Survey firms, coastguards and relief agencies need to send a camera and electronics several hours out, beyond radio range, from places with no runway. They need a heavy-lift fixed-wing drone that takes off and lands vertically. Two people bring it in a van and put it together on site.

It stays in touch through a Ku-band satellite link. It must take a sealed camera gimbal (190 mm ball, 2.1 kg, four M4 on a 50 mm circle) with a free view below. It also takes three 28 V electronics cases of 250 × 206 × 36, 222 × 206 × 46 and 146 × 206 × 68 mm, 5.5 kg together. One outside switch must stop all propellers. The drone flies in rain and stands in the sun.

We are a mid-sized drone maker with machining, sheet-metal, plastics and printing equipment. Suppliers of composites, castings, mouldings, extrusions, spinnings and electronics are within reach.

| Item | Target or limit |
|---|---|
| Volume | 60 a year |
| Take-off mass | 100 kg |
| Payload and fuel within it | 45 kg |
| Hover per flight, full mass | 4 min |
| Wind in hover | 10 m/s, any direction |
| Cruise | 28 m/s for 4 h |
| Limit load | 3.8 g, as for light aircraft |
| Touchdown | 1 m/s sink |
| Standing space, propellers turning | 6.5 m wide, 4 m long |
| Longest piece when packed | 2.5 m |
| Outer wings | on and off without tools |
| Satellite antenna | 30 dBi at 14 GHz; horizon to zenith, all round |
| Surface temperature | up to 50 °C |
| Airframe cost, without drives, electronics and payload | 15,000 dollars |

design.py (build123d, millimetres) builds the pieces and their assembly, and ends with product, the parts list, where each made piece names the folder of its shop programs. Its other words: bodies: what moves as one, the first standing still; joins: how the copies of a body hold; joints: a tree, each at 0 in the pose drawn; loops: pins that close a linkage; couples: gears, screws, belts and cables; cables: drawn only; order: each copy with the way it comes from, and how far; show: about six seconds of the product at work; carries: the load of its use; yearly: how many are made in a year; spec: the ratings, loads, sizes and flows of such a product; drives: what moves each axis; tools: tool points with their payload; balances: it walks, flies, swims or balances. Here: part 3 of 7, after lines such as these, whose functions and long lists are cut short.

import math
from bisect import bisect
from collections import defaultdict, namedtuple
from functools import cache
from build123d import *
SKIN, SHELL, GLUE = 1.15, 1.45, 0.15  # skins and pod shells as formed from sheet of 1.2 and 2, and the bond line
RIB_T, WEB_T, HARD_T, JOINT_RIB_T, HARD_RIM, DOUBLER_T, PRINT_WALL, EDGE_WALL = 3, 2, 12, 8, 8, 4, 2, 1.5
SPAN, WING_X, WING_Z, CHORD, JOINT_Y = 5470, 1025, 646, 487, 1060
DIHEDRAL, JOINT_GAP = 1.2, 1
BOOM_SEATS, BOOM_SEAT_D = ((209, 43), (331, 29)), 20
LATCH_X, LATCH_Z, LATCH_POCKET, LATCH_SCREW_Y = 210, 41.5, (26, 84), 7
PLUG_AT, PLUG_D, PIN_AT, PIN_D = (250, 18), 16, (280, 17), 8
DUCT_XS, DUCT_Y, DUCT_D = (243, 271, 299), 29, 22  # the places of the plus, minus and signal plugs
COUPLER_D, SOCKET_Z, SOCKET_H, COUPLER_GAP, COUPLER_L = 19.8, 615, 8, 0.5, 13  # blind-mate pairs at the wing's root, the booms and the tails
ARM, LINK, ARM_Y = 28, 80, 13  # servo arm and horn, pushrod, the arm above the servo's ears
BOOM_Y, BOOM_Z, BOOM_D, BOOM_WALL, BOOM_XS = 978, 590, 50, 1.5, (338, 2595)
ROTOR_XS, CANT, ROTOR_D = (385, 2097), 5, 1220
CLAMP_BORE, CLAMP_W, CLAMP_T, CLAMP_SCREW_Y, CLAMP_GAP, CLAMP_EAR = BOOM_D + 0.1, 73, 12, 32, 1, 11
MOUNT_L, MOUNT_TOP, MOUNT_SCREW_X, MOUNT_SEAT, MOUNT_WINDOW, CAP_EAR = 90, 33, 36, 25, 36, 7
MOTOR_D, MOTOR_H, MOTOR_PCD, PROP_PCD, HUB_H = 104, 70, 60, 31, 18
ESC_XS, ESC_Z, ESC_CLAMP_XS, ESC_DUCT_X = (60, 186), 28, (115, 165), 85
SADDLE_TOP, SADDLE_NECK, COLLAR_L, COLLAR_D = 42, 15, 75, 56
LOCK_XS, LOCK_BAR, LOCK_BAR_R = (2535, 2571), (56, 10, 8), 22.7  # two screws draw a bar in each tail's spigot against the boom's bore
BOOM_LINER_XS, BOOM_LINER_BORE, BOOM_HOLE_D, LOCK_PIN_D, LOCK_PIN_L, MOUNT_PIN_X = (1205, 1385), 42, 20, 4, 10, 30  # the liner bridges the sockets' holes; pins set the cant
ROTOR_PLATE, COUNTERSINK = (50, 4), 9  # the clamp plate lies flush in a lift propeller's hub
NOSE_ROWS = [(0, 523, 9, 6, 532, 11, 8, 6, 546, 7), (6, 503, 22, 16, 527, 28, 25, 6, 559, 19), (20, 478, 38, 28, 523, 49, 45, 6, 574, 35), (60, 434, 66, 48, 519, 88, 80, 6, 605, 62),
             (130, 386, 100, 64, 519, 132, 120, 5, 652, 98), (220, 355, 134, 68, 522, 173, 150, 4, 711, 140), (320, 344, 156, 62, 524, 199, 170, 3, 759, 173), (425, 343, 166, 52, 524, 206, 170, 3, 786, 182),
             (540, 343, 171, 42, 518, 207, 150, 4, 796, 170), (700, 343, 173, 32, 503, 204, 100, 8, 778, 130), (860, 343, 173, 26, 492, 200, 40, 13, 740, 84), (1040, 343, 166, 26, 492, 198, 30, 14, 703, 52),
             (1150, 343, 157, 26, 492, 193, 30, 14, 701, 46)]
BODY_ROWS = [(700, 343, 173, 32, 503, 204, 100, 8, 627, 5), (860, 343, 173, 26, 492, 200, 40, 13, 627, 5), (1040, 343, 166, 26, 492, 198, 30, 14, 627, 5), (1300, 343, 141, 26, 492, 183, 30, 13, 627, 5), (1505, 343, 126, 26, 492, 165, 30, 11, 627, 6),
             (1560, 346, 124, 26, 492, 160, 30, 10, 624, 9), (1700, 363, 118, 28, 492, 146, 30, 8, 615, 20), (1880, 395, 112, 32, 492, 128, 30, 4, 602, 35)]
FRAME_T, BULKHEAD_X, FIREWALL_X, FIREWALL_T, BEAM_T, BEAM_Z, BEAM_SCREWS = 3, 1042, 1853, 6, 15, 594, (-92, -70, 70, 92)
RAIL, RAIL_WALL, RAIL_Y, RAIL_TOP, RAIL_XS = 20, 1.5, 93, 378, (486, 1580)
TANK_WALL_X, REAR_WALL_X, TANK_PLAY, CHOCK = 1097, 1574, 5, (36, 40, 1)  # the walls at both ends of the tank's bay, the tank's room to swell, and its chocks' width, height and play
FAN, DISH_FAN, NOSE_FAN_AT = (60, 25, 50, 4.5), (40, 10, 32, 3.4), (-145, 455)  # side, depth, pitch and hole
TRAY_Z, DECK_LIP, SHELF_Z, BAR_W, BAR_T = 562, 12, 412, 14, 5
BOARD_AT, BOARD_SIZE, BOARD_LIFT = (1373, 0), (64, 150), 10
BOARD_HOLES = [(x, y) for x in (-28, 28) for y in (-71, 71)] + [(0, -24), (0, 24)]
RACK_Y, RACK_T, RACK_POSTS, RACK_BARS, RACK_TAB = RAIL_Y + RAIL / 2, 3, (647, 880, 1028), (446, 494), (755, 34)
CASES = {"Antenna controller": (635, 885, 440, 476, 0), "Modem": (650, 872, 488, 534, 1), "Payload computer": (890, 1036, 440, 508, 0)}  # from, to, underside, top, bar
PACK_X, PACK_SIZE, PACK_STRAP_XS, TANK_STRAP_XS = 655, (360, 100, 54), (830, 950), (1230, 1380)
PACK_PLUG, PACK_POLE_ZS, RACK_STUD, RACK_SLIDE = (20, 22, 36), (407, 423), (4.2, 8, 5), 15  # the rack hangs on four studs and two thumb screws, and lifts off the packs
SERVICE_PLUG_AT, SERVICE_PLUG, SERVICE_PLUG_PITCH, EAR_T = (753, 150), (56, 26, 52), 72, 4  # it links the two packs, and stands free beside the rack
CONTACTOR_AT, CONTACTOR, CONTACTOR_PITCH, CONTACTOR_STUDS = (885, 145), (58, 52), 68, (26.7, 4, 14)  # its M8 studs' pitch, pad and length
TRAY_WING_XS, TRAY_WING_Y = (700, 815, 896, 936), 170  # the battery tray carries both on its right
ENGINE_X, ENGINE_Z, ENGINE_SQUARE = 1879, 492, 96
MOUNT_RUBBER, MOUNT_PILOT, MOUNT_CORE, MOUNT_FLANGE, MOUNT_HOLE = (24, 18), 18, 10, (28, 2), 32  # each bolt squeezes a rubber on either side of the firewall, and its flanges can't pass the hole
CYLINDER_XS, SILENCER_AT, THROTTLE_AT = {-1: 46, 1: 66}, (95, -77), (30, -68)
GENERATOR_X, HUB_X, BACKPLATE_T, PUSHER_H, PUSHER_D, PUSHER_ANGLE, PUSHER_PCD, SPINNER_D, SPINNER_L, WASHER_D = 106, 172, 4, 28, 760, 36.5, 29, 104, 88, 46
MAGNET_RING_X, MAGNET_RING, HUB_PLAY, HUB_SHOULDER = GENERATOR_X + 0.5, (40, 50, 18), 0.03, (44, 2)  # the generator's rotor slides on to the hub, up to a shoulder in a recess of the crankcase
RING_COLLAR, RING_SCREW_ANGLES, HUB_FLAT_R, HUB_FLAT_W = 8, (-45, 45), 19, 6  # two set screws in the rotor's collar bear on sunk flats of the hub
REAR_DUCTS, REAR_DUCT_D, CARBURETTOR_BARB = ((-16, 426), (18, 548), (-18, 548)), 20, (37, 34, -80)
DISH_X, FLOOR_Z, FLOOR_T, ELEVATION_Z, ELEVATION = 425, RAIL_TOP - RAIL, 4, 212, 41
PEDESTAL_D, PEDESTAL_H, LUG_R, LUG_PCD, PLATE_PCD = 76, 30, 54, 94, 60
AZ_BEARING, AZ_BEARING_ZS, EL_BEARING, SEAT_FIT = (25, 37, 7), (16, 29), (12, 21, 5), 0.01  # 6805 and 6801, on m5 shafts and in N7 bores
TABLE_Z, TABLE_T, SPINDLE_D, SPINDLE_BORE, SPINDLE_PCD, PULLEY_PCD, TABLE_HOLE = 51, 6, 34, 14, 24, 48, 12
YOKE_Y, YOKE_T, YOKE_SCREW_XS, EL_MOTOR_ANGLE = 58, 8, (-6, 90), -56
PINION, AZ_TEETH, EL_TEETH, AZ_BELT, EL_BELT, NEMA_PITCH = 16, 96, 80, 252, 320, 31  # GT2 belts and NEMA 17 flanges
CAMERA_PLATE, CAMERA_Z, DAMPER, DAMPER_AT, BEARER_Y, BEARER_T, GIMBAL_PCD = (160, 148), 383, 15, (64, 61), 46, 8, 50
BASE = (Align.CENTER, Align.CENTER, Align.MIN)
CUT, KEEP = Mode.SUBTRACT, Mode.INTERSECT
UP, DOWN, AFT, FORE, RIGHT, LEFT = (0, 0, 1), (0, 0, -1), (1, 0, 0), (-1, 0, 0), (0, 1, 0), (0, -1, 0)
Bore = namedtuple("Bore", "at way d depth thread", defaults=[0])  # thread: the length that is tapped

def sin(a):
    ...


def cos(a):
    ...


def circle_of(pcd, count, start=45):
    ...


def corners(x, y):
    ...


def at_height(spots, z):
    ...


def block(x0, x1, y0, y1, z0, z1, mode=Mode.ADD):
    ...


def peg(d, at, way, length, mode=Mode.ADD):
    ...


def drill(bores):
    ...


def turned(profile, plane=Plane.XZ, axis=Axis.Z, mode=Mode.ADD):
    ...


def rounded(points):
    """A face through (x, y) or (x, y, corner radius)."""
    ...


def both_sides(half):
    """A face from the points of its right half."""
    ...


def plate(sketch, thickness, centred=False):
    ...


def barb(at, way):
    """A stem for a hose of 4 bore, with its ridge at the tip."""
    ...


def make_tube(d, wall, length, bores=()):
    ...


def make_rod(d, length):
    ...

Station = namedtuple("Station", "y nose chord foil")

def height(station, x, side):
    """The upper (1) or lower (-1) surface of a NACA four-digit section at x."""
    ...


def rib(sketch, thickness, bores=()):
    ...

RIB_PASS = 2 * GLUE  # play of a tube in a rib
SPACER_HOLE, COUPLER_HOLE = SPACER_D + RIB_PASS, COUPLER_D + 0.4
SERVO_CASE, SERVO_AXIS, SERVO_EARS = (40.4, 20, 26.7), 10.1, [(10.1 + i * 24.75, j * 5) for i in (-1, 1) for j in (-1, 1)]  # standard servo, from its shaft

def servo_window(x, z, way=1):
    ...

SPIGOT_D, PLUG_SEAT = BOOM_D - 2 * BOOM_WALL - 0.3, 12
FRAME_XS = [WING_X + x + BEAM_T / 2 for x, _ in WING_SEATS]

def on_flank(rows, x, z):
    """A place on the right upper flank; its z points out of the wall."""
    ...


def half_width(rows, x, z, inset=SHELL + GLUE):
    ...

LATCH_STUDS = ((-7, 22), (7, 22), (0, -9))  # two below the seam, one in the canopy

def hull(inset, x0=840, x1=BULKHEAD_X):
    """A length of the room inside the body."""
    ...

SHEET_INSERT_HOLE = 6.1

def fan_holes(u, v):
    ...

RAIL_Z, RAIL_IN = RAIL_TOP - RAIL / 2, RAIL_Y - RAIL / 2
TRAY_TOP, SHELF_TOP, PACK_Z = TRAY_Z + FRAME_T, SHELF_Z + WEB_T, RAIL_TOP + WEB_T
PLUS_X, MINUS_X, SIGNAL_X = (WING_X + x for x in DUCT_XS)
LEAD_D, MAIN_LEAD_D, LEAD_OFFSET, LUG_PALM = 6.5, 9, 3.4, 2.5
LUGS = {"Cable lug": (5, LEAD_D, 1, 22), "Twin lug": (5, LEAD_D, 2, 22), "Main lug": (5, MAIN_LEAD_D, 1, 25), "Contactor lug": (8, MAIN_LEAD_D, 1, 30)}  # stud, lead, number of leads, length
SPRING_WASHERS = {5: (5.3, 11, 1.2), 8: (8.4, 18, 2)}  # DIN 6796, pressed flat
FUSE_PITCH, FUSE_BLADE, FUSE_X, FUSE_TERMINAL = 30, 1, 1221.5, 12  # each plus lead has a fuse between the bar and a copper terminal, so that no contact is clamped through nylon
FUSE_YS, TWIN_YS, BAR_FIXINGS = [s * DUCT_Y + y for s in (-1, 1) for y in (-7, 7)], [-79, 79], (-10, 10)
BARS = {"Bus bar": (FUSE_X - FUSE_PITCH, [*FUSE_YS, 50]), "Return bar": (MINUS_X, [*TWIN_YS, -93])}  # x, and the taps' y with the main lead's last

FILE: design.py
BASE_TOP, BAR_Z, BAR_TOP, HOOD_TOP = TRAY_TOP + 2, TRAY_TOP + 9, TRAY_TOP + 9 + BAR_T, 600  # the bus box
HOOD_OUTLINE = [(1180, -62), (1284, -62), (1284, -103), (1308, -103), (1308, 89), (1284, 89), (1284, 62), (1180, 62)]
HOOD_SCREWS, BRIDGE_SCREWS, BRIDGE_SIZE = [(1208, 0), (1243, 0)], [(MINUS_X + s * 15, 0) for s in (1, -1)], (84, 86, 4)
SHELVED, SHELVED_SECTION = {"Ignition": (1745, 80, 70), "Backup battery": (1770, -58, 104)}, (56, 36)  # x, y and length; sealed units, strapped down
REGULATOR_AT, REGULATOR_Z, REGULATOR, REGULATOR_SEAT = (1640, 45), SHELF_TOP + FAN[1], (100, 64, 36), 12  # it stands fins down on its fan
AUTOPILOT_AT, AUTOPILOT = (1234, 86), (92, 44, 22)
BOARD_SCREWS = [(BOARD_AT[0] + x, BOARD_AT[1] + y) for x, y in BOARD_HOLES]
BAR_SCREWS, FUSE_STUDS = [(x, y) for x, _ in BARS.values() for y in BAR_FIXINGS], [(FUSE_X, y) for y in FUSE_YS]
BAR_STUDS, MAIN_STUDS = [(x, y) for x, ys in BARS.values() for y in ys], [(x, ys[-1]) for x, ys in BARS.values()]
ROOT_SOCKETS = [(WING_X + x, s * DUCT_Y) for x in DUCT_XS for s in (1, -1)]
POSTS = [(*at, HOOD_TOP - PRINT_WALL) for at in HOOD_SCREWS] + [(*at, SOCKET_Z - BRIDGE_SIZE[2]) for at in BRIDGE_SCREWS]


def sheet(outline, z, thickness, holes=()):
    with BuildSketch() as flat:
        add(outline)
        for d, spots in holes:
            with Locations(*spots):
                Circle(d / 2, mode=CUT)
    return plate(Pos(0, 0, z) * flat.sketch, thickness)


def make_avionics_tray():
    """Lies from flank to flank over the tank, and is bonded all round."""
    x0, x1 = FRAME_XS[0] + FRAME_T, FRAME_XS[1]
    side = [(x, (on_flank(BODY_ROWS, x, TRAY_Z + FRAME_T) * Pos(0, 0, -SHELL - GLUE)).position.Y) for x in (x0 + (x1 - x0) * k / 6 for k in range(7))]
    return sheet(rounded(side + [(x, -y) for x, y in side[::-1]]), TRAY_Z, FRAME_T, [(3.4, BOARD_SCREWS)])


def make_front_deck():
    """Covers the tank ahead of the front frame; its edges are turned up, and bonded to the flanks."""
    outside, inside = (hull(SHELL + GLUE + wall, TANK_WALL_X - 10, TANK_WALL_X + 90) for wall in (0, PRINT_WALL))
    with BuildPart() as cover:
        block(TANK_WALL_X, FRAME_XS[0], -250, 250, TRAY_Z, TRAY_Z + DECK_LIP)
        add(outside, mode=KEEP)
        add(inside.split(Plane.XY.offset(TRAY_Z + PRINT_WALL)), mode=CUT)
    return cover.part


def bar_ends(name):
    return min(BARS[name][1]) - BAR_W / 2, max(BARS[name][1]) + BAR_W / 2


def make_bus_base():
    """Insulates the bars and the fuses' terminals from the deck; all are screwed on from above."""
    with BuildPart() as base:
        add(sheet(rounded(HOOD_OUTLINE), TRAY_TOP, BASE_TOP - TRAY_TOP))
        for at in BAR_SCREWS + BAR_STUDS:
            peg(12, (*at, BASE_TOP), UP, BAR_Z - BASE_TOP)
        for s in (1, -1):
            block(FUSE_X - 8, FUSE_X + 8, s * (DUCT_Y - 15), s * (DUCT_Y + 15), BASE_TOP, BAR_Z + 3)
        with Locations(*at_height(FUSE_STUDS, BAR_Z)):
            Box(FUSE_TERMINAL + 0.5, FUSE_TERMINAL + 0.5, BAR_T, align=BASE, mode=CUT)
        for at in POSTS:
            peg(11, at, DOWN, at[2] - TRAY_TOP)
        drill([*(Bore(at, DOWN, 5, 7.5) for at in at_height(BAR_SCREWS, BAR_Z) + POSTS), *(Bore(at, DOWN, 6, 4) for at in at_height(BAR_STUDS + FUSE_STUDS, BAR_Z))])
    return base.part


def make_socket_bridge():
    """Carries the wing's six sockets, whose tails are crimped on the bench; it leaves every lug's screw open from above."""
    length, wide, thick = BRIDGE_SIZE
    with BuildSketch() as outline:
        with Locations((MINUS_X, 0)):
            RectangleRounded(length, wide, 12)
    return sheet(outline.sketch, SOCKET_Z - thick, thick, [(COUPLER_HOLE, ROOT_SOCKETS), (4.5, BRIDGE_SCREWS)])


def make_bus_hood():
    """Goes on last, round the bridge, and covers all that is live."""
    outline, wall, (length, wide, _) = rounded(HOOD_OUTLINE), EDGE_WALL, BRIDGE_SIZE
    with BuildPart() as hood:
        extrude(Pos(0, 0, BASE_TOP + 0.3) * outline, HOOD_TOP - BASE_TOP - 0.3)
        extrude(Pos(0, 0, BASE_TOP) * offset(outline, -wall, kind=Kind.INTERSECTION, mode=Mode.PRIVATE), HOOD_TOP - PRINT_WALL - BASE_TOP, mode=CUT)
        block(MINUS_X - length / 2 - 1, MINUS_X + length, -wide / 2 - 1, wide / 2 + 1, BASE_TOP, HOOD_TOP, CUT)
        for x, y in MAIN_STUDS:  # the ways of the main leads
            block(x - 14, x, y - 6.5, y + 6.5, BASE_TOP, BAR_TOP + 12.5, CUT)
        drill(Bore((*at, HOOD_TOP), DOWN, 4.5, PRINT_WALL) for at in HOOD_SCREWS)
    return hood.part


def make_rear_shelf():
    """Lies from flank to flank, so that the fan draws outside air from under it."""
    x0 = REAR_WALL_X + WEB_T + GLUE
    side = [(x, half_width(BODY_ROWS, x, SHELF_Z)) for x in (x0 + (FIREWALL_X - x0) * k / 10 for k in range(11))]
    with BuildSketch() as outline:
        add(rounded(side + [(x, -y) for x, y in side[::-1]]))
        with Locations(*[(x, y + s * (SHELVED_SECTION[0] / 2 + 1.5)) for x, y, _ in SHELVED.values() for s in (1, -1)]):
            SlotOverall(26, 4, mode=CUT)
    return sheet(outline.sketch, SHELF_Z, WEB_T, [(FAN[0] - 3, [REGULATOR_AT]), (SHEET_INSERT_HOLE, fan_holes(*REGULATOR_AT))])


TERMINAL_TAP = Bore((0, 0, BAR_T), DOWN, 5, BAR_T, BAR_T)


def bar_bores(name):
    return [TERMINAL_TAP._replace(at=(0, y, BAR_T)) for y in BARS[name][1]] + [Bore((0, y, BAR_T), DOWN, 4.5, BAR_T) for y in BAR_FIXINGS]


def make_bus_bar(name):
    with BuildPart() as bar:
        block(-BAR_W / 2, BAR_W / 2, *bar_ends(name), 0, BAR_T)
        drill(bar_bores(name))
    return bar.part


def make_fuse_terminal():
    with BuildPart() as terminal:
        Box(FUSE_TERMINAL, FUSE_TERMINAL, BAR_T, align=BASE)
        drill([TERMINAL_TAP])
    return terminal.part


def lug_mouth(name, lead=0):
    """Where a lead enters a lug."""
    _, d, _, length = LUGS[name]
    return length, lead * LEAD_OFFSET, d / 2 + 1


def make_lug(name):
    stud, d, leads, length = LUGS[name]
    half, start = stud + 1, stud + 3
    with BuildPart() as lug:
        block(-half, start + 2, -half, half, 0, LUG_PALM)
        with BuildSketch(Plane.YZ.offset(start)):
            with Locations(lug_mouth(name)[1:]):
                SlotCenterToCenter(2 * LEAD_OFFSET, d + 1.9) if leads > 1 else Circle(d / 2 + 0.95)
        extrude(amount=length - start)
        peg(SPRING_WASHERS[stud][0], (0, 0, 0), UP, LUG_PALM, CUT)
    return lug.part


def make_power_board():
    with BuildSketch() as outline:
        Rectangle(*BOARD_SIZE)
    return sheet(outline.sketch, 0, 1.6, [(3.2, BOARD_HOLES)])


def make_branch_fuse():
    with BuildPart() as fuse:
        block(-5, FUSE_PITCH + 5, -5, 5, 0, FUSE_BLADE)
        block(8, FUSE_PITCH - 8, -5, 5, 0, 7)
        drill(Bore((x, 0, 0), UP, 5.3, FUSE_BLADE) for x in (0, FUSE_PITCH))
    return fuse.part


def ears(pitch):
    """A unit's two ears along x, for M4."""
    with BuildSketch() as outline:
        SlotCenterToCenter(pitch, 11)
        with GridLocations(pitch, 0, 2, 1):
            Circle(2.25, mode=CUT)
    return plate(outline.sketch, EAR_T)


def make_service_plug():
    length, _, high = SERVICE_PLUG
    with BuildPart() as plug:
        add([make_box(SERVICE_PLUG), ears(SERVICE_PLUG_PITCH)])
        block(-length / 2 + 2, length / 2 - 2, -4, 4, high, high + 26)  # its handle
        block(-length / 2 + 7, length / 2 - 7, -4, 4, high, high + 20, CUT)
    return plug.part


STUD_XS, STUD_Z = [s * CONTACTOR_STUDS[0] / 2 for s in (-1, 1)], CONTACTOR[1] + CONTACTOR_STUDS[1]


def make_contactor():
    with BuildPart() as contactor:
        add([make_rod(*CONTACTOR), ears(CONTACTOR_PITCH)])
        for x in STUD_XS:
            peg(17, (x, 0, CONTACTOR[1]), UP, CONTACTOR_STUDS[1])
            peg(8, (x, 0, STUD_Z), UP, CONTACTOR_STUDS[2])
    return contactor.part


def make_contactor_cover():
    """A soft cap, stretched over the contactor's rim."""
    r, low, top = CONTACTOR[0] / 2 - 0.6, CONTACTOR[1] - 8, STUD_Z + CONTACTOR_STUDS[2] + 1
    with BuildPart() as cover:
        turned([(r, low), (r + 1.5, low), (r + 1.5, top + 1.5), (0, top + 1.5), (0, top), (r, top)])
        block(-2 * r, 2 * r, -6.5, 6.5, low, STUD_Z + 12, CUT)
    return cover.part


def make_fan(size, depth, pitch, hole):
    with BuildPart() as fan:
        with BuildSketch():
            RectangleRounded(size, size, 3)
            Circle(size / 2 - 1.5, mode=CUT)
            with GridLocations(pitch, pitch, 2, 2):
                Circle(hole / 2, mode=CUT)
        extrude(amount=depth)
        Cylinder(size * 0.22, depth - 1, align=BASE)
        for angle in (0, 90):
            Box(size - 2, 2, 1, rotation=(0, 0, angle), align=BASE)
        with Locations((0, 0, depth / 2 + 0.5)), PolarLocations(size * 0.3, 7):
            Box(size * 0.26, depth * 0.8, 0.8, rotation=(50, 0, 0))
    return fan.part


def make_regulator():
    with BuildPart() as regulator:
        add(make_box(REGULATOR))
        with GridLocations(0, 5.5, 1, 7):
            Box(REGULATOR[0], 3.5, 18, align=BASE, mode=CUT)
        drill(Bore((x, y, z), UP, d, REGULATOR[2]) for x, y in fan_holes(0, 0) for z, d in ((0, 4.5), (REGULATOR_SEAT, 8)))
    return regulator.part


PACK_POLES = [(0, 0, z - PACK_Z) for z in PACK_POLE_ZS]


def make_pack():
    with BuildPart() as pack:
        add(make_box(PACK_SIZE))
        with Locations(*[(-PACK_SIZE[0] / 2, s * 30, PACK_SIZE[2] - 9) for s in (1, -1)]):  # the sockets for the charger and its balancer
            Box(12, 26, 8, mode=CUT)
        drill(Bore((-PACK_SIZE[0] / 2, y, z), AFT, 12, 20) for _, y, z in PACK_POLES)
    return pack.part


def make_pack_plug():
    """x = 0 lies on the pack's front face."""
    long, wide, high = PACK_PLUG
    with BuildPart() as plug:
        with Locations((-long / 2, 0, sum(PACK_POLE_ZS) / 2 - PACK_Z)):
            Box(long, wide, high)
        fillet(plug.edges().filter_by(Axis.X), 6)
        for at in PACK_POLES:
            peg(12, at, AFT, 18)
    return plug.part


def make_socket():
    """Its flange lies on z = 0; a key in its mouth clocks the plug."""
    r = COUPLER_D / 2
    with BuildPart() as socket:
        turned([(0, -SOCKET_H), (r - 1, -SOCKET_H), (r, 1 - SOCKET_H), (r, 0), (r + 2, 0), (r + 2, 2), (r, 2), (r, SOCKET_H), (8.5, SOCKET_H), (7.5, SOCKET_H - 1), (7.5, -3), (0, -3)])
        block(6, 8, -1, 1, -3, SOCKET_H - 2)
    return socket.part


def make_plug():
    """Drawn in its socket's coordinates."""
    face = SOCKET_H + COUPLER_GAP
    with BuildPart() as plug:
        turned([(0, -2), (6.2, -2), (7.2, -1), (7.2, face), (COUPLER_D / 2, face), (COUPLER_D / 2, face + COUPLER_L), (0, face + COUPLER_L)])
        block(5.7, 8, -1.3, 1.3, -2, face - 1, CUT)
    return plug.part


def make_box(size):
    with BuildPart() as box:
        Box(*size, align=BASE)
        fillet(box.edges().filter_by(Axis.Z), 4)
    return box.part


def make_shelved(name):
    return make_box((SHELVED[name][2], *SHELVED_SECTION))


SWITCH, FILLER = (19, 24, 30), (16, 22, 14)


def make_panel_unit(d, flange, depth):
    """A switch, valve or fitting in a round hole: its flange lies outside on z = 0."""
    with BuildPart() as unit:
        turned([(0, -depth), (d / 2 - 1, -depth), (d / 2, 1 - depth), (d / 2, 0), (flange / 2, 0), (flange / 2, 2), (d / 3, 3), (d / 3, 7), (0, 7)])
    return unit.part


def make_bush(hole, bore, length):
    """A rubber grommet, squeezed in its hole, with a lip that springs out behind the wall."""
    r = hole / 2 + 0.4
    return make_turned([(bore / 2, -length - 2), (r - 1, -length - 2), (r + 0.5, -length), (r, -length), (r, 0), (r + 2, 0), (r + 2, 1.5), (bore / 2, 1.5)])


def make_wing_plug(pins):
    """One half of the connector between the wings; z = 0 lies in the joint."""
    with BuildPart() as plug:
        peg(PLUG_D, (0, 0, JOINT_GAP), UP, 24)
        if pins:
            peg(10, (0, 0, JOINT_GAP), DOWN, 10)
        else:
            peg(11, (0, 0, 0), UP, 11, CUT)
    return plug.part


def make_pitot():
    with BuildPart() as pitot:
        peg(8, (0, 0, 8), DOWN, 58)
        peg(20, (0, 0, 0), DOWN, 1.5)
        peg(7, (8, 0, -46), FORE, 80)
        peg(2, (-72, 0, -46), AFT, 20, CUT)
    return pitot.part


def make_canopy_latch():
    with BuildPart() as latch:
        with BuildSketch(Plane.XY.offset(-5)):
            add(rounded([(-15, 30, 3), (15, 30, 3), (15, 0, 2), (8, -4), (8, -17, 4), (-8, -17, 4), (-8, -4), (-15, 0, 2)]))
        extrude(amount=5)
        drill(CANOPY_LATCH_TAPS)
    return latch.part


CANOPY_LATCH_TAPS = [Bore((x, y, 0), DOWN, 3, 5, 5) for x, y in LATCH_STUDS]


def make_wing_latch(lever):
    """One part of the recessed draw latch; y runs from the wing's joint, and the lever reaches over it."""
    with BuildPart() as latch:
        block(-11, 11, 1.5, 39, 0, 2)
        peg(4.5, (0, LATCH_SCREW_Y, 0), UP, 2, CUT)
        if lever:
            block(-9, 9, 14, 38, 2, 6.5)
            for s in (1, -1):
                block(s * 6, s * 9, -17, 14, 3.5, 6)
            block(-9, 9, -18.7, -15.7, 3.5, 6)
        else:
            block(-5, 5, 12.5, 16.2, 2, 6.5)
    return latch.part


# ---------------------------------------------------------------- rack

RACK_PLUG, RACK_FRONT = (13, 20, 14, 18), CASES["Antenna controller"][0]  # an angled M12 plug: diameter, height, and its outlet's height and reach
RACK_PLUGS = {  # case, place, way out of the wall, way of the outlet; all lie on open faces
    **{name: ("Antenna controller", (RACK_FRONT, y, 456), FORE, way) for name, y, way in (("stepper", -22, DOWN), ("dish", 0, DOWN), ("camera", 22, DOWN), ("receiver", 72, DOWN), ("antenna", 92, RIGHT))},
    **{name: (case, (x, RACK_Y, z), RIGHT, way) for name, case, x, z, way in (
        ("controller", "Antenna controller", 675, 461, UP), ("radio", "Antenna controller", 720, 461, AFT), ("modem out", "Modem", 720, 516, FORE), ("modem in", "Modem", 845, 516, AFT),
        ("computer", "Payload computer", 930, 474, FORE), ("supply", "Payload computer", 965, 474, AFT))}}


def plug_taps(name):
    return [Bore(at, tuple(-v for v in out), 12, 8, 8) for case, at, out, _ in RACK_PLUGS.values() if case == name]


def make_rack_plug():
    d, high, level, reach = RACK_PLUG
    with BuildPart() as plug:
        turned([(0, -6), (6, -6), (6, 0), (d / 2 + 1, 0), (d / 2 + 1, 7), (d / 2, 7), (d / 2, high), (0, high)])
        peg(9, (0, 0, level), AFT, reach)
    return plug.part


def case_bores(name):
    x0, x1, _, _, bar = CASES[name]
    return [Bore((x, s * RACK_Y, RACK_BARS[bar]), (0, -s, 0), 4, 9, 9) for x in (x0 + 22, x1 - 22) for s in (1, -1)]


def make_case(name):
    x0, x1, z0, z1, _ = CASES[name]
    with BuildPart() as case:
        block(x0, x1, -RACK_Y, RACK_Y, z0, z1)
        chamfer(case.edges().filter_by(Axis.Z), 2)
        with BuildSketch(Plane(((x0 + x1) / 2, 0, z1 - 6))):  # the lid's seam
            Rectangle(x1 - x0, 2 * RACK_Y)
            Rectangle(x1 - x0 - 4, 2 * RACK_Y - 4, mode=CUT)
        extrude(amount=1, mode=CUT)
        with Locations(((x0 + x1) / 2, 0, z1)), GridLocations((x1 - x0) / 2 - 9, 2 * RACK_Y - 18, 3, 2):
            Cylinder(3.5, 3, align=BASE)
        if name == "Modem":  # the screws of its inner board, and breather holes
            with Locations(((x0 + x1) / 2, 0, z1)):
                with GridLocations(0, 66, 1, 2):
                    Cylinder(3.5, 3, align=BASE)
                with GridLocations(0, 14, 1, 3):
                    Hole(1.5, 2)
        drill(case_bores(name) + plug_taps(name))
    return case.part


def make_rack_side():
    foot = RAIL_TOP - RAIL
    with BuildSketch() as side:
        for x, top in zip(RACK_POSTS, (CASES["Modem"][3], RACK_BARS[1] + 6, RACK_BARS[0] + 6)):
            with Locations((x, foot)):
                Rectangle(14, top - foot, align=(Align.CENTER, Align.MIN))
        for z, end in zip(RACK_BARS, (RACK_POSTS[2], RACK_POSTS[1])):
            with Locations((RACK_POSTS[0], z)):
                Rectangle(end - RACK_POSTS[0], 12, align=(Align.MIN, Align.CENTER))
        with Locations((RACK_TAB[0], RACK_BARS[0])):
            RectangleRounded(14, RACK_TAB[1], 2, align=(Align.CENTER, Align.MAX))
        add(rounded([(RACK_POSTS[0] - 68, foot), (RACK_POSTS[0], foot), (RACK_POSTS[0], foot + 52), (RACK_POSTS[0] - 68, foot + 10)]))
        with Locations((RACK_POSTS[0] - 24, foot + 24)):
            Circle(6, mode=CUT)
        with Locations(*[(x - 2, RAIL_Z) for x in RACK_POSTS[1:]]):  # hooks, open to the rear
            RectangleRounded(18, RAIL, 2)
            with Locations((8, 0)):
                SlotCenterToCenter(12, RACK_STUD[1] + 0.3, mode=CUT)
        with Locations((RACK_POSTS[0], RAIL_Z), *[(b.at[0], b.at[2]) for name in CASES for b in case_bores(name)[::2]]):
            Circle(2.25, mode=CUT)
    return rib(side.sketch, RACK_T)


SERVICE_PLUG_SCREWS, CONTACTOR_SCREWS = ([(x + s * pitch / 2, y) for s in (1, -1)] for (x, y), pitch in ((SERVICE_PLUG_AT, SERVICE_PLUG_PITCH), (CONTACTOR_AT, CONTACTOR_PITCH)))


THUMB_SCREW_L = 30


def make_battery_tray():
    """Its wing is bonded to the nose's flank, and a slot lets a strap and a post of the rack through."""
    x0, x1, x2, x3 = TRAY_WING_XS
    with BuildSketch() as outline:
        with Locations((PACK_X + PACK_SIZE[0] / 2, 0)):
            RectangleRounded(PACK_SIZE[0], 2 * RACK_Y - 2, 6)
            with GridLocations(110, 90, 3, 2):
                RectangleRounded(80, 50, 12, mode=CUT)
        add(rounded([(x0, RACK_Y - 2), *((x, half_width(NOSE_ROWS, x, RAIL_TOP)) for x in (x0, (x0 + x1) / 2, x1)), (x1, TRAY_WING_Y), (x3, TRAY_WING_Y, 10), (x3, RACK_Y - 2),
                     (x2, RACK_Y - 2), (x2, RACK_Y + 6, 3), (x1, RACK_Y + 6, 3), (x1, RACK_Y - 2)]))
    return sheet(outline.sketch, RAIL_TOP, WEB_T, [(4.5, SERVICE_PLUG_SCREWS + CONTACTOR_SCREWS)])


def make_thumb_screw():
    with BuildPart() as screw:
        turned([(0, -THUMB_SCREW_L), (1.6, -THUMB_SCREW_L), (2, 0.4 - THUMB_SCREW_L), (2, 0), (4, 0), (4, 6), (8, 6), (8, 9.5), (0, 9.5)])
        drill(Bore((x, y, 6), UP, 1.5, 3.5) for x, y in circle_of(16.5, 18))
    return screw.part


# ---------------------------------------------------------------- booms and lift units

def radial(x, angle, d, depth=9):
    """A hole in a boom, which lies along z with x up; x is the aircraft's, and the angle turns from the top toward the right wing."""
    return Bore(((BOOM_D / 2 + 1) * cos(angle), -(BOOM_D / 2 + 1) * sin(angle), x - BOOM_XS[0]), (-cos(angle), sin(angle), 0), d, depth)


SADDLE_XS, LINER_D = [WING_X + x for x, _ in BOOM_SEATS], BOOM_D - 2 * BOOM_WALL - RIB_PASS
ROOT_BORES = [radial(WING_X + x, 0, BOOM_HOLE_D) for x in DUCT_XS] + [radial(x, 180, LOCK_PIN_D) for x in SADDLE_XS]
LINER_Z = [x - BOOM_XS[0] for x in BOOM_LINER_XS]
LINER_PROFILE = [(BOOM_LINER_BORE / 2, LINER_Z[0]), (LINER_D / 2 - 1, LINER_Z[0]), (LINER_D / 2, LINER_Z[0] + 1), (LINER_D / 2, LINER_Z[1]), (BOOM_LINER_BORE / 2, LINER_Z[1])]


def boom_bores(hand):
    """The holes for the lift units' pins and leads lean outward with the motors."""
    units = [radial(x + way * reach, hand * CANT, d) for x, way in zip(ROTOR_XS, (1, -1)) for reach, d in ((MOUNT_PIN_X, LOCK_PIN_D + 0.1), (ESC_DUCT_X, BOOM_HOLE_D))]
    return ROOT_BORES + units + [radial(x, 180, 5.3, 6) for x in LOCK_XS]


def make_boom(hand):
    return make_tube(BOOM_D, BOOM_WALL, BOOM_XS[1] - BOOM_XS[0], boom_bores(hand))


def make_boom_grommet():
    """As it sits in the boom's wall; the boom's axis is x."""
    with BuildPart() as lips:
        peg(BOOM_HOLE_D + 4.8, (0, 0, BOOM_D / 2), UP, 5)
        peg(BOOM_HOLE_D + 4.8, (0, 0, BOOM_D / 2), DOWN, 8)
        peg(BOOM_D + 3, (-20, 0, 0), AFT, 40, KEEP)
        peg(BOOM_D, (-20, 0, 0), AFT, 40, CUT)
    with BuildPart() as grommet:
        peg(BOOM_HOLE_D + 0.8, (0, 0, BOOM_D / 4), UP, BOOM_D / 2)
        peg(BOOM_D + 2, (-20, 0, 0), AFT, 40, KEEP)
        peg(BOOM_D - 2 * BOOM_WALL - 4, (-20, 0, 0), AFT, 40, CUT)
        add(lips.part)
        peg(BOOM_HOLE_D - 4, (0, 0, 0), UP, BOOM_D, CUT)
    return grommet.part


def make_socket_holder():
    """Bonded in the boom, ahead of the tail's spigot."""
    r = LINER_D / 2
    return make_turned([(COUPLER_HOLE / 2, 0), (COUPLER_HOLE / 2, -SOCKET_H), (r - 3, -SOCKET_H), (r - 3, -16), (r - 1, -16), (r, -15), (r, 0)])


def make_spring_pin():
    r, length = LOCK_PIN_D / 2, LOCK_PIN_L
    with BuildPart() as pin:
        turned([(r - 0.8, 0), (r - 0.3, 0), (r, 0.7), (r, length - 0.7), (r - 0.3, length), (r - 0.8, length)])
        block(0, r, -0.3, 0.3, 0, length, CUT)
    return pin.part


COLLAR_R = BOOM_D / 2 + GLUE
COLLAR_PROFILE = [(COLLAR_R, 0.5), (COLLAR_R + 0.5, 0), (COLLAR_D / 2 - 1, 0), (COLLAR_D / 2, 1), (COLLAR_D / 2, COLLAR_L - 0.5), (COLLAR_D / 2 - 0.5, COLLAR_L), (COLLAR_R + 0.5, COLLAR_L), (COLLAR_R, COLLAR_L - 0.5)]
COLLAR_BORES = [Bore((-COLLAR_D / 2, 0, x - BOOM_XS[1] + COLLAR_L), AFT, 5.3, 6) for x in LOCK_XS]
PLUG_PROFILE = [(14, -8), (BOOM_D / 2 - 3, -8), (BOOM_D / 2, -5), (BOOM_D / 2, 0), (SPIGOT_D / 2 + 0.1, 0), (SPIGOT_D / 2 + 0.1, 11), (SPIGOT_D / 2 - 0.9, 12), (20, 12), (20, -4), (0, -4), (0, -6), (14, -6)]


def make_turned(profile, bores=()):
    with BuildPart() as part:
        turned(profile)
        drill(bores)
    return part.part


def saddle(outline, bores, thickness=CLAMP_T):
    """A half clamp: its outline's right half in (y, z), less the boom."""
    with BuildPart() as part:
        extrude(Plane.YZ * both_sides(outline), thickness / 2, both=True)
        peg(CLAMP_BORE, (-thickness, 0, 0), AFT, 2 * thickness, CUT)
        drill(bores)
    return part.part


def clamp_bores(d, depth, thread=0):
    return [Bore((0, s * CLAMP_SCREW_Y, CLAMP_GAP), UP, d, depth, thread) for s in (1, -1)]


CLAMP_BAND = 3.5
CLAMP_BORES = clamp_bores(4.5, CLAMP_EAR - CLAMP_GAP) + [Bore((0, 0, BOOM_D / 2 + CLAMP_BAND), DOWN, LOCK_PIN_D, CLAMP_BAND + 0.5)]
CONTROLLER_SADDLE_BORES = clamp_bores(4.5, ESC_Z - CLAMP_GAP)
BOOM_SADDLE_BORES = clamp_bores(4, 14, 11) + [Bore((0, 0, SADDLE_TOP), DOWN, 6, SADDLE_TOP - 20, SADDLE_TOP - 20)]
MOUNT_HOLES, MOUNT_PIN_BORE = (11, 6.6), Bore((MOUNT_PIN_X, 0, MOUNT_TOP), DOWN, LOCK_PIN_D, MOUNT_TOP - BOOM_D / 2 + 0.5)
MOUNT_TAPS = [Bore((x, y, CLAMP_GAP), UP, 4, 14, 11) for x, y in corners(MOUNT_SCREW_X, CLAMP_SCREW_Y)]
CAP_BORES = [Bore((x, y, -CLAMP_GAP), DOWN, 4.5, CAP_EAR - CLAMP_GAP) for x, y in corners(MOUNT_SCREW_X, CLAMP_SCREW_Y)]


def make_tube_clamp():
    with BuildPart() as clamp:
        with BuildSketch(Plane.YZ) as band:
            Circle(BOOM_D / 2 + CLAMP_BAND)
            Rectangle(CLAMP_W, 2 * CLAMP_EAR)
            fillet([v for v in band.vertices() if v.Y > 1 and abs(v.X) < CLAMP_SCREW_Y], 3.2)
            Circle(CLAMP_BORE / 2, mode=CUT)
            with Locations((0, CLAMP_GAP)):
                Rectangle(2 * CLAMP_W, CLAMP_W, align=(Align.CENTER, Align.MAX), mode=CUT)
        extrude(amount=CLAMP_T / 2, both=True)
        drill(CLAMP_BORES)
    return clamp.part


def make_controller_saddle():
    return saddle([(CLAMP_W / 2, CLAMP_GAP), (CLAMP_W / 2, ESC_Z)], CONTROLLER_SADDLE_BORES)


def make_boom_saddle():
    return saddle([(CLAMP_W / 2, CLAMP_GAP), (CLAMP_W / 2, 20, 4), (SADDLE_NECK, SADDLE_TOP - 12, 4), (SADDLE_NECK, SADDLE_TOP)], BOOM_SADDLE_BORES)


def mount_outline():
    half = [(MOUNT_L / 2, -CLAMP_W / 2, 4), (MOUNT_L / 2, CLAMP_W / 2, 4), (16, CLAMP_W / 2, 3), (10, 28.5, 7), (-10, 28.5, 7), (-16, CLAMP_W / 2, 3)]
    return rounded(half + [(-x, -y, r) for x, y, r in half])


def make_motor_mount():
    with BuildPart() as mount:
        extrude(Pos(0, 0, CLAMP_GAP) * mount_outline(), MOUNT_TOP - CLAMP_GAP)
        peg(CLAMP_BORE, (-MOUNT_L, 0, 0), AFT, 2 * MOUNT_L, CUT)
        peg(MOUNT_WINDOW, (0, 0, 0), UP, MOUNT_TOP, CUT)
        drill(Bore((x, y, 0), UP, d, depth) for x, y in circle_of(MOTOR_PCD, 4) for d, depth in ((MOUNT_HOLES[0], MOUNT_SEAT), (MOUNT_HOLES[1], MOUNT_TOP)))
        drill([*MOUNT_TAPS, MOUNT_PIN_BORE])
    return mount.part


def cap_section():
    with BuildSketch() as section:
        Circle(BOOM_D / 2 + 3)
        Rectangle(CLAMP_W, 2 * CAP_EAR)
        Rectangle(4, 35, align=(Align.CENTER, Align.MAX))
        with Locations((0, -34.5)):  # a keel that guards the boom
            RectangleRounded(28, 3, 1.4)
        Circle(CLAMP_BORE / 2, mode=CUT)
        with Locations((0, -CLAMP_GAP)):
            Rectangle(2 * CLAMP_W, CLAMP_W, align=(Align.CENTER, Align.MIN), mode=CUT)
    return section.face()


def make_motor_cap():
    with BuildPart() as cap:
        extrude(Plane.YZ * cap_section(), MOUNT_L / 2, both=True)
        drill(CAP_BORES)
    return cap.part


STATOR_TAPS = [Bore((x, y, 0), UP, 6, 10, 10) for x, y in circle_of(MOTOR_PCD, 4)]
BELL_TAPS = [Bore((x, y, MOTOR_H), DOWN, 4, 9, 9) for x, y in circle_of(PROP_PCD, 4)]
ESC_TAPS = [Bore((x, s * CLAMP_SCREW_Y, ESC_Z), UP, 4, 8, 8) for x in ESC_CLAMP_XS for s in (1, -1)]


def make_motor_stator():
    with BuildPart() as stator:
        turned([(7.55, 0), (40, 0), (MOTOR_D / 2 - 2, 9), (MOTOR_D / 2 - 2, 12), (17, 12), (17, 18), (30, 18), (30, 48), (17, 48), (17, 53), (7.55, 53)])
        with Locations((0, 0, 33)), PolarLocations(37, 18):  # wound teeth
            Box(18, 8, 32)
        drill(STATOR_TAPS)
    return stator.part


def make_motor_bell():
    r = MOTOR_D / 2
    with BuildPart() as bell:
        turned([(0, 2), (7.5, 2), (7.5, 53.1), (21, 53.1), (21, MOTOR_H - 10), (r - 5, MOTOR_H - 11), (r - 5, 13), (r, 13), (r, MOTOR_H - 8), (r - 4, MOTOR_H - 5), (24, MOTOR_H), (5, MOTOR_H), (5, MOTOR_H + 8), (0, MOTOR_H + 8)])
        with BuildSketch(Plane.XY.offset(52)):
            with PolarLocations(36, 6, 30):
                SlotOverall(24, 12, rotation=90)
        extrude(amount=20, mode=CUT)
        drill(BELL_TAPS)
    return bell.part


def make_speed_controller():
    with BuildPart() as esc:
        with BuildSketch(Plane.YZ.offset(ESC_XS[0] + 22)):
            add(rounded([(-31, ESC_Z), (31, ESC_Z), (31, ESC_Z + 33, 6), (-31, ESC_Z + 33, 6)]))
        extrude(amount=ESC_XS[1] - ESC_XS[0] - 22)
        block(ESC_XS[0], ESC_XS[0] + 22, -24, 24, ESC_Z, ESC_Z + 24)
        for x in ESC_CLAMP_XS:
            block(x - CLAMP_T / 2, x + CLAMP_T / 2, -CLAMP_W / 2, CLAMP_W / 2, ESC_Z, ESC_Z + 10)
        with Locations((ESC_XS[1] - 40, 0, ESC_Z + 26)), GridLocations(0, 6, 1, 8):
            Box(72, 3, 8, align=BASE, mode=CUT)
        drill(ESC_TAPS + [Bore((x, s * 31, ESC_Z + 19), (0, -s, 0), 5, 1.5) for x in (ESC_XS[0] + 32, ESC_XS[1] - 10) for s in (1, -1)])  # and the sunk screws of its case
    return esc.part

def make_propeller(rows, hub, pcd, screws, hand, pusher=False):
    """Two blades on a hub; hand 1 pulls toward +z when it turns anticlockwise about z, and as a pusher toward -z when it turns clockwise. screws: count and hole."""
    def section(radius, chord, thick, twist, rise):
        station = Station(0, 0, chord, (thick / chord, 0))
        xs = [chord * (k / 6) ** 2 for k in range(7)]
        upper, lower = (Edge.make_spline([(0, hand * (chord / 2 - x), height(station, x, side) - side * 0.6 * x / chord) for x in xs], parameters=list(range(7))) for side in (1, -1))
        return Pos(radius, 0, hub / 2 + rise) * Rot(hand * twist + 180 * pusher, 0, 0) * Wire([upper, Edge.make_line(upper @ 1, lower @ 1), lower])

    blade = Solid.make_loft([section(*row) for row in rows])
    with BuildPart() as propeller:
        Cylinder(rows[0][1] / 2 + 7, hub, align=BASE)
        add([blade, blade.rotate(Axis.Z, 180)])
        drill([Bore((0, 0, 0), UP, 10.05, hub)] + [Bore((x, y, 0), UP, screws[1], hub) for x, y in circle_of(pcd, screws[0])])
        if not pusher:
            peg(ROTOR_PLATE[0] + 0.5, (0, 0, hub - ROTOR_PLATE[1]), UP, 10, CUT)
    return propeller.part


ROTOR_PLATE_BORES = [Bore((x, y, ROTOR_PLATE[1]), DOWN, 4.5, ROTOR_PLATE[1]) for x, y in circle_of(PROP_PCD, 4)]


def make_rotor_plate():
    with BuildPart() as disc:
        add(make_ring(10, *ROTOR_PLATE))
        with Locations(*[bore.at for bore in ROTOR_PLATE_BORES]):
            CounterSinkHole(2.25, COUNTERSINK / 2, ROTOR_PLATE[1], 90)
    return disc.part


# ---------------------------------------------------------------- servos and links

def make_servo():
    length, width, depth = SERVO_CASE
    with BuildPart() as servo:
        block(SERVO_AXIS - length / 2, SERVO_AXIS + length / 2, -width / 2, width / 2, -depth, 10)
        fillet(servo.edges().filter_by(Axis.Z), 1.5)
        block(SERVO_AXIS - 27.2, SERVO_AXIS + 27.2, -9, 9, 0, 2.5)
        peg(13, (0, 0, 10), UP, ARM_Y - 10.1)
        peg(6, (0, 0, 3), UP, ARM_Y, CUT)
        drill(Bore((x, y, 0), UP, 3.4, 2.5) for x, y in SERVO_EARS)
    return servo.part


ARM_TAP = [Bore((ARM, 0, ARM_Y + 3), DOWN, 3, 3, 3)]


def make_arm(shaft_from):
    with BuildPart() as arm:
        with BuildSketch(Plane.XY.offset(ARM_Y)):
            Circle(6)
            with Locations((ARM / 2, 0)):
                SlotCenterToCenter(ARM, 7)
        extrude(amount=3)
        peg(5.9, (0, 0, shaft_from), UP, ARM_Y - shaft_from)
        drill(ARM_TAP)
    return arm.part


BALL_L, ROD_END = 5, 4.6


def make_pushrod():
    with BuildPart() as rod:
        peg(3, (3, 0, ROD_END / 2), AFT, LINK - 6)
        for x, way in ((0, AFT), (LINK, FORE)):
            peg(8, (x, 0, 0), UP, ROD_END)
            peg(ROD_END - 0.2, (x, 0, ROD_END / 2), way, 17)
            peg(4.5, (x, 0, 0), UP, ROD_END, CUT)
    return rod.part


def make_link_ball():
    return make_ring(3.05, 4.4, BALL_L)


# ---------------------------------------------------------------- engine

SILENCER_TAPS = [Bore((x + dx, s * SILENCER_AT[0], -40), UP, 5, 10, 10) for s, x in CYLINDER_XS.items() for dx in (-15, 15)]
BRACKET_XS, BRACKET_SCREWS, BRACKET_TOP, BRACKET_T = (68, 132), [(x, 16) for x in (76, 96)], -44, 2
ENGINE_TAPS = SILENCER_TAPS + [Bore((x, y, BRACKET_TOP), UP, 4, 8, 8) for x, y in BRACKET_SCREWS] + [Bore((GENERATOR_X, y, z), FORE, 4, 8, 8) for y, z in circle_of(60, 4)]
CRANK_TAPS = [Bore((x, y, HUB_X), DOWN, 5, 12, 12) for x, y in circle_of(PUSHER_PCD, 6)] + [Bore((0, 0, HUB_X + 40), DOWN, 5, 14, 14)]
RING_R, RING_SCREW_Z, RING_TAP_L = MAGNET_RING[1] / 2, MAGNET_RING[2] + RING_COLLAR / 2, (MAGNET_RING[1] - MAGNET_RING[0]) / 2 + 0.5
RING_TAPS = [Bore((RING_R * cos(a), RING_R * sin(a), RING_SCREW_Z), (-cos(a), -sin(a), 0), 4, RING_TAP_L, RING_TAP_L) for a in RING_SCREW_ANGLES]


def engine_cylinder():
    """The right-hand cylinder about its own axis, y."""
    with BuildPart() as cylinder:
        peg(56, (0, 0, 0), RIGHT, 126)
        peg(14, (12, 125, 0), RIGHT, 30)  # spark plug and cap
        block(-22, 22, SILENCER_AT[0] - 12, SILENCER_AT[0] + 12, -40, -20)
        with BuildSketch(Plane.XZ.offset(-125)):  # the head's fins
            with GridLocations(0, 8, 1, 7):
                Rectangle(60, 3)
            Circle(32, mode=KEEP)
        extrude(amount=-13)
        with BuildSketch(*[Plane.XZ.offset(-y) for y in range(55, 127, 7)]):
            RectangleRounded(72, 76, 10)
        extrude(amount=3.5)
        with BuildSketch(Plane.XZ.offset(-55)):  # the baffle over the fins
            RectangleRounded(74, 78, 11)
            RectangleRounded(71, 75, 9.5, mode=CUT)
            Rectangle(80, 40, align=(Align.CENTER, Align.MAX), mode=CUT)
            Rectangle(80, 56, mode=CUT)
        extrude(amount=-70)
    return cylinder.part


def make_engine():
    with BuildPart() as crankcase:
        with BuildSketch(Plane.YZ):
            Circle(42)
            for angle in (45, -45):
                SlotCenterToCenter(ENGINE_SQUARE * math.sqrt(2), 22, rotation=angle)
            with Locations(*corners(ENGINE_SQUARE / 2, ENGINE_SQUARE / 2)):
                Circle(3.3, mode=CUT)
        extrude(amount=6)
        peg(80, (6, 0, 0), AFT, GENERATOR_X - 6)
        block(BRACKET_XS[0], GENERATOR_X - 2, 2, 26, BRACKET_TOP, -20)
        block(THROTTLE_AT[0] - 18, THROTTLE_AT[0] + 18, 0.1 - ARM_Y, 24, -86, -30)  # carburettor
        peg(26, (THROTTLE_AT[0], 6, -86), DOWN, 10)
        x, y, z = CARBURETTOR_BARB
        block(x, x + 8, 20, y + 4, z - 4, z + 4)
        barb(CARBURETTOR_BARB, FORE)
        peg(6, (THROTTLE_AT[0], 0, THROTTLE_AT[1]), LEFT, 20, CUT)
    cylinder = engine_cylinder()
    with BuildPart() as engine:
        add([crankcase.part, Pos(CYLINDER_XS[1], 0, 0) * cylinder, Pos(CYLINDER_XS[-1], 0, 0) * cylinder.mirror(Plane.XZ)])
        drill([Bore((10, 0, 0), AFT, 20.1, GENERATOR_X), Bore((GENERATOR_X, 0, 0), FORE, HUB_SHOULDER[0] + 2, HUB_SHOULDER[1])] + ENGINE_TAPS)
    return engine.part


def make_crankshaft():
    hub_r, shoulder_r, back = (MAGNET_RING[0] - HUB_PLAY) / 2, HUB_SHOULDER[0] / 2, GENERATOR_X - HUB_SHOULDER[1] + 0.1
    with BuildPart() as crankshaft:
        turned([(0, 10.1), (10, 10.1), (10, back), (shoulder_r, back), (shoulder_r, MAGNET_RING_X), (hub_r, MAGNET_RING_X), (hub_r, HUB_X - 0.5), (hub_r - 0.5, HUB_X),
                (5, HUB_X), (5, HUB_X + 40), (0, HUB_X + 40)])
        with Locations(*[Rot(0, 0, a) * Pos(HUB_FLAT_R, 0, MAGNET_RING_X + RING_SCREW_Z) for a in RING_SCREW_ANGLES]):
            Box(hub_r, hub_r, HUB_FLAT_W, align=(Align.MIN, Align.CENTER, Align.CENTER), mode=CUT)
        drill(CRANK_TAPS)
    return crankshaft.part


def make_generator_stator():
    return make_turned([(25.5, 0), (35, 0), (35, 16), (33, 18), (25.5, 18)], [Bore((x, y, 0), UP, 4.5, 18) for x, y in circle_of(60, 4)])


def make_generator_rotor():
    bore_r, length = MAGNET_RING[0] / 2, MAGNET_RING[2] + RING_COLLAR
    return make_turned([(bore_r, 0), (RING_R, 0), (RING_R, length - 0.5), (RING_R - 0.5, length), (bore_r, length)], RING_TAPS)


def make_silencer():
    with BuildPart() as silencer:
        peg(48, (-50, 0, 0), AFT, 130)
        fillet(silencer.edges().filter_by(GeomType.CIRCLE), 8)
        block(-22, 22, -11, 11, 0, -40 - SILENCER_AT[1])
        peg(20, (-30.5, 0, 0), DOWN, 84)
        peg(22, (-30.5, 0, -34), DOWN, 50)  # the tail pipe's sleeve
        peg(17, (-30.5, 0, -20), DOWN, 64, CUT)
        peg(16, (0, 0, 10), UP, 30, CUT)
        drill(Bore((x, 0, -30), UP, d, depth) for x in (-15, 15) for d, depth in ((5.5, 70), (9.5, 57)))
    return silencer.part


THROTTLE_SERVO_X = THROTTLE_AT[0] + LINK
BRACKET_PILOTS = [Bore((THROTTLE_SERVO_X - u, 0, THROTTLE_AT[1] + v), RIGHT, 2.3, BRACKET_T) for u, v in SERVO_EARS]
BRACKET_FOOT, BRACKET_BOTTOM = 26, THROTTLE_AT[1] - 16


def make_throttle_bracket():
    top, t = BRACKET_TOP, BRACKET_T
    with BuildPart() as bracket:
        extrude(Plane.YZ.offset(BRACKET_XS[0]) * rounded([(0, BRACKET_BOTTOM), (t, BRACKET_BOTTOM), (t, top - t, t), (BRACKET_FOOT, top - t), (BRACKET_FOOT, top), (0, top, 2 * t)]), BRACKET_XS[1] - BRACKET_XS[0])
        extrude(Plane.XZ * servo_window(THROTTLE_SERVO_X, THROTTLE_AT[1], -1), t, both=True, mode=CUT)
        drill(BRACKET_PILOTS + [Bore((x, y, top), DOWN, 4.5, t) for x, y in BRACKET_SCREWS])
    return bracket.part


PILOT_BORE = Bore((0, 0, BACKPLATE_T), DOWN, 10.1, BACKPLATE_T)
PUSHER_HOLES = [Bore((x, y, BACKPLATE_T), DOWN, 5.5, BACKPLATE_T) for x, y in circle_of(PUSHER_PCD, 6)]


def make_disc(d):
    return make_turned([(0, 0), (d / 2, 0), (d / 2, BACKPLATE_T), (0, BACKPLATE_T)], [PILOT_BORE, *PUSHER_HOLES])


def make_spinner():
    r, seat = SPINNER_D / 2, 40 - BACKPLATE_T
    with BuildPart() as spinner:
        with BuildSketch(Plane.XZ):
            with BuildLine():
                Spline((r, 0), (r * 0.78, SPINNER_L / 2), (6, SPINNER_L))
                Polyline((6, SPINNER_L), (5, SPINNER_L), (5, seat + 8), (2.75, seat + 8), (2.75, seat), (7, seat), (7, SPINNER_L - 4))
                Spline((7, SPINNER_L - 4), (r * 0.78 - 2, SPINNER_L / 2 - 0.5), (r - 2, 0))
                Line((r - 2, 0), (r, 0))
            make_face()
        revolve(axis=Axis.Z)
        for s in (1, -1):
            block(s * 20, s * 60, -26, 26, 0, PUSHER_H + 3, CUT)
    return spinner.part


def make_damper():
    d, high = DAMPER, DAMPER
    return make_turned([(0, 0), (d / 2, 0), (d / 2, 2), (d / 2 - 1, high / 2), (d / 2, high - 2), (d / 2, high), (0, high)], DAMPER_TAPS)


DAMPER_TAPS = [Bore((0, 0, DAMPER), DOWN, 4, 7, 7), Bore((0, 0, 0), UP, 4, 7, 7)]
MOUNT_CORE_L = FIREWALL_T / 2 + MOUNT_RUBBER[1] + MOUNT_FLANGE[1]
MOUNT_NUT_TAP = Bore((0, 0, 0), UP, 6, MOUNT_CORE_L, MOUNT_CORE_L)


def make_engine_mount():
    """One rubber of a pair, as it is squeezed; z = 0 lies in the middle of the firewall."""
    (d, high), wall, bore, pilot = MOUNT_RUBBER, FIREWALL_T / 2, MOUNT_CORE / 2 - 0.2, MOUNT_PILOT / 2 + 0.2
    return make_turned([(bore, 0.2), (pilot, 0.2), (pilot, wall), (d / 2, wall), (d / 2, wall + high + 0.2), (bore, wall + high + 0.2)])


def make_mount_core(nut):
    """The two cores of a mount meet in the firewall; the front one is tapped, and has a hexagon."""
    across, thick = MOUNT_FLANGE
    with BuildPart() as core:
        peg(MOUNT_CORE, (0, 0, 0), UP, MOUNT_CORE_L)
        with BuildSketch(Plane.XY.offset(MOUNT_CORE_L - thick)):
            RegularPolygon(across / 2, 6) if nut else Circle(across / 2)
        extrude(amount=thick)
        drill([MOUNT_NUT_TAP if nut else Bore((0, 0, 0), UP, 6.4, MOUNT_CORE_L)])
    return core.part


# ---------------------------------------------------------------- dish

def belt_centres(small, large, length):
    """The distance of two GT2 pulleys' axes for a belt of that length."""
    r1, r2, c = small / math.pi, large / math.pi, length / 3
    for _ in range(30):
        a = math.asin((r2 - r1) / c)
        c = (length - r1 * (math.pi - 2 * a) - r2 * (math.pi + 2 * a)) / (2 * math.cos(a))
    return c


AZ_MOTOR_X, EL_CENTRES = belt_centres(PINION, AZ_TEETH, AZ_BELT), belt_centres(PINION, EL_TEETH, EL_BELT)
EL_MOTOR_AT = (EL_CENTRES * cos(EL_MOTOR_ANGLE), ELEVATION_Z + EL_CENTRES * sin(EL_MOTOR_ANGLE))
TABLE_TOP, BOSS_TOP, BOSS_D, CHAMBER_D = TABLE_Z + TABLE_T, AZ_BEARING_ZS[1] + AZ_BEARING[2], 46, 56
SEAT_R, WEB_ZS, LUG_T = (AZ_BEARING[1] - SEAT_FIT) / 2, (AZ_BEARING_ZS[0] + AZ_BEARING[2], AZ_BEARING_ZS[1]), 6
PEDESTAL_PROFILE = [(CHAMBER_D / 2, 0), (LUG_R, 0), (LUG_R, LUG_T), (PEDESTAL_D / 2, LUG_T), (PEDESTAL_D / 2, PEDESTAL_H), (BOSS_D / 2, PEDESTAL_H), (BOSS_D / 2, BOSS_TOP - 0.5), (BOSS_D / 2 - 0.5, BOSS_TOP),
                    (SEAT_R + 0.5, BOSS_TOP), (SEAT_R, BOSS_TOP - 0.5), (SEAT_R, WEB_ZS[1]), (SEAT_R - 1.5, WEB_ZS[1]), (SEAT_R - 1.5, WEB_ZS[0]), (SEAT_R, WEB_ZS[0]), (SEAT_R, AZ_BEARING_ZS[0] + 0.5),
                    (SEAT_R + 0.5, AZ_BEARING_ZS[0]), (CHAMBER_D / 2, AZ_BEARING_ZS[0])]
PEDESTAL_BORES = [Bore((x, y, LUG_T), DOWN, 4.5, LUG_T) for x, y in circle_of(LUG_PCD, 4)] + [Bore((x, y, PEDESTAL_H), DOWN, 3, 10, 7) for x, y in circle_of(PLATE_PCD, 4)]
LEAD_SLOT = 6  # the leads' way out, through the flange
CLIP_Z, CLIP_GROOVE = AZ_BEARING_ZS[0], (23.9, 1.3)  # DIN 471, 25
AZ_SEAT, EL_SEAT = ((bearing[0] + SEAT_FIT) / 2 for bearing in (AZ_BEARING, EL_BEARING))
SPINDLE_PROFILE = [(SPINDLE_BORE / 2, 7), (AZ_SEAT - 0.5, 7), (AZ_SEAT, 7.5), (AZ_SEAT, CLIP_Z - CLIP_GROOVE[1]), (CLIP_GROOVE[0] / 2, CLIP_Z - CLIP_GROOVE[1]), (CLIP_GROOVE[0] / 2, CLIP_Z),
                   (AZ_SEAT, CLIP_Z), (AZ_SEAT, BOSS_TOP), (14, BOSS_TOP), (14, BOSS_TOP + 2), (SPINDLE_D / 2, BOSS_TOP + 2), (SPINDLE_D / 2, TABLE_Z - 0.5), (SPINDLE_D / 2 - 0.5, TABLE_Z), (SPINDLE_BORE / 2, TABLE_Z)]
SPINDLE_BORES = [Bore((x, y, TABLE_Z), DOWN, 3, 10, 7.5) for x, y in circle_of(SPINDLE_PCD, 4)]


def lug_outline():
    with BuildSketch() as outline:
        Circle(PEDESTAL_D / 2 + 1)
        for angle in (45, -45):
            SlotCenterToCenter(LUG_PCD, 12, rotation=angle)
        fillet([v for v in outline.vertices() if math.hypot(v.X, v.Y) < PEDESTAL_D / 2 + 2], 4)
    return outline.face()
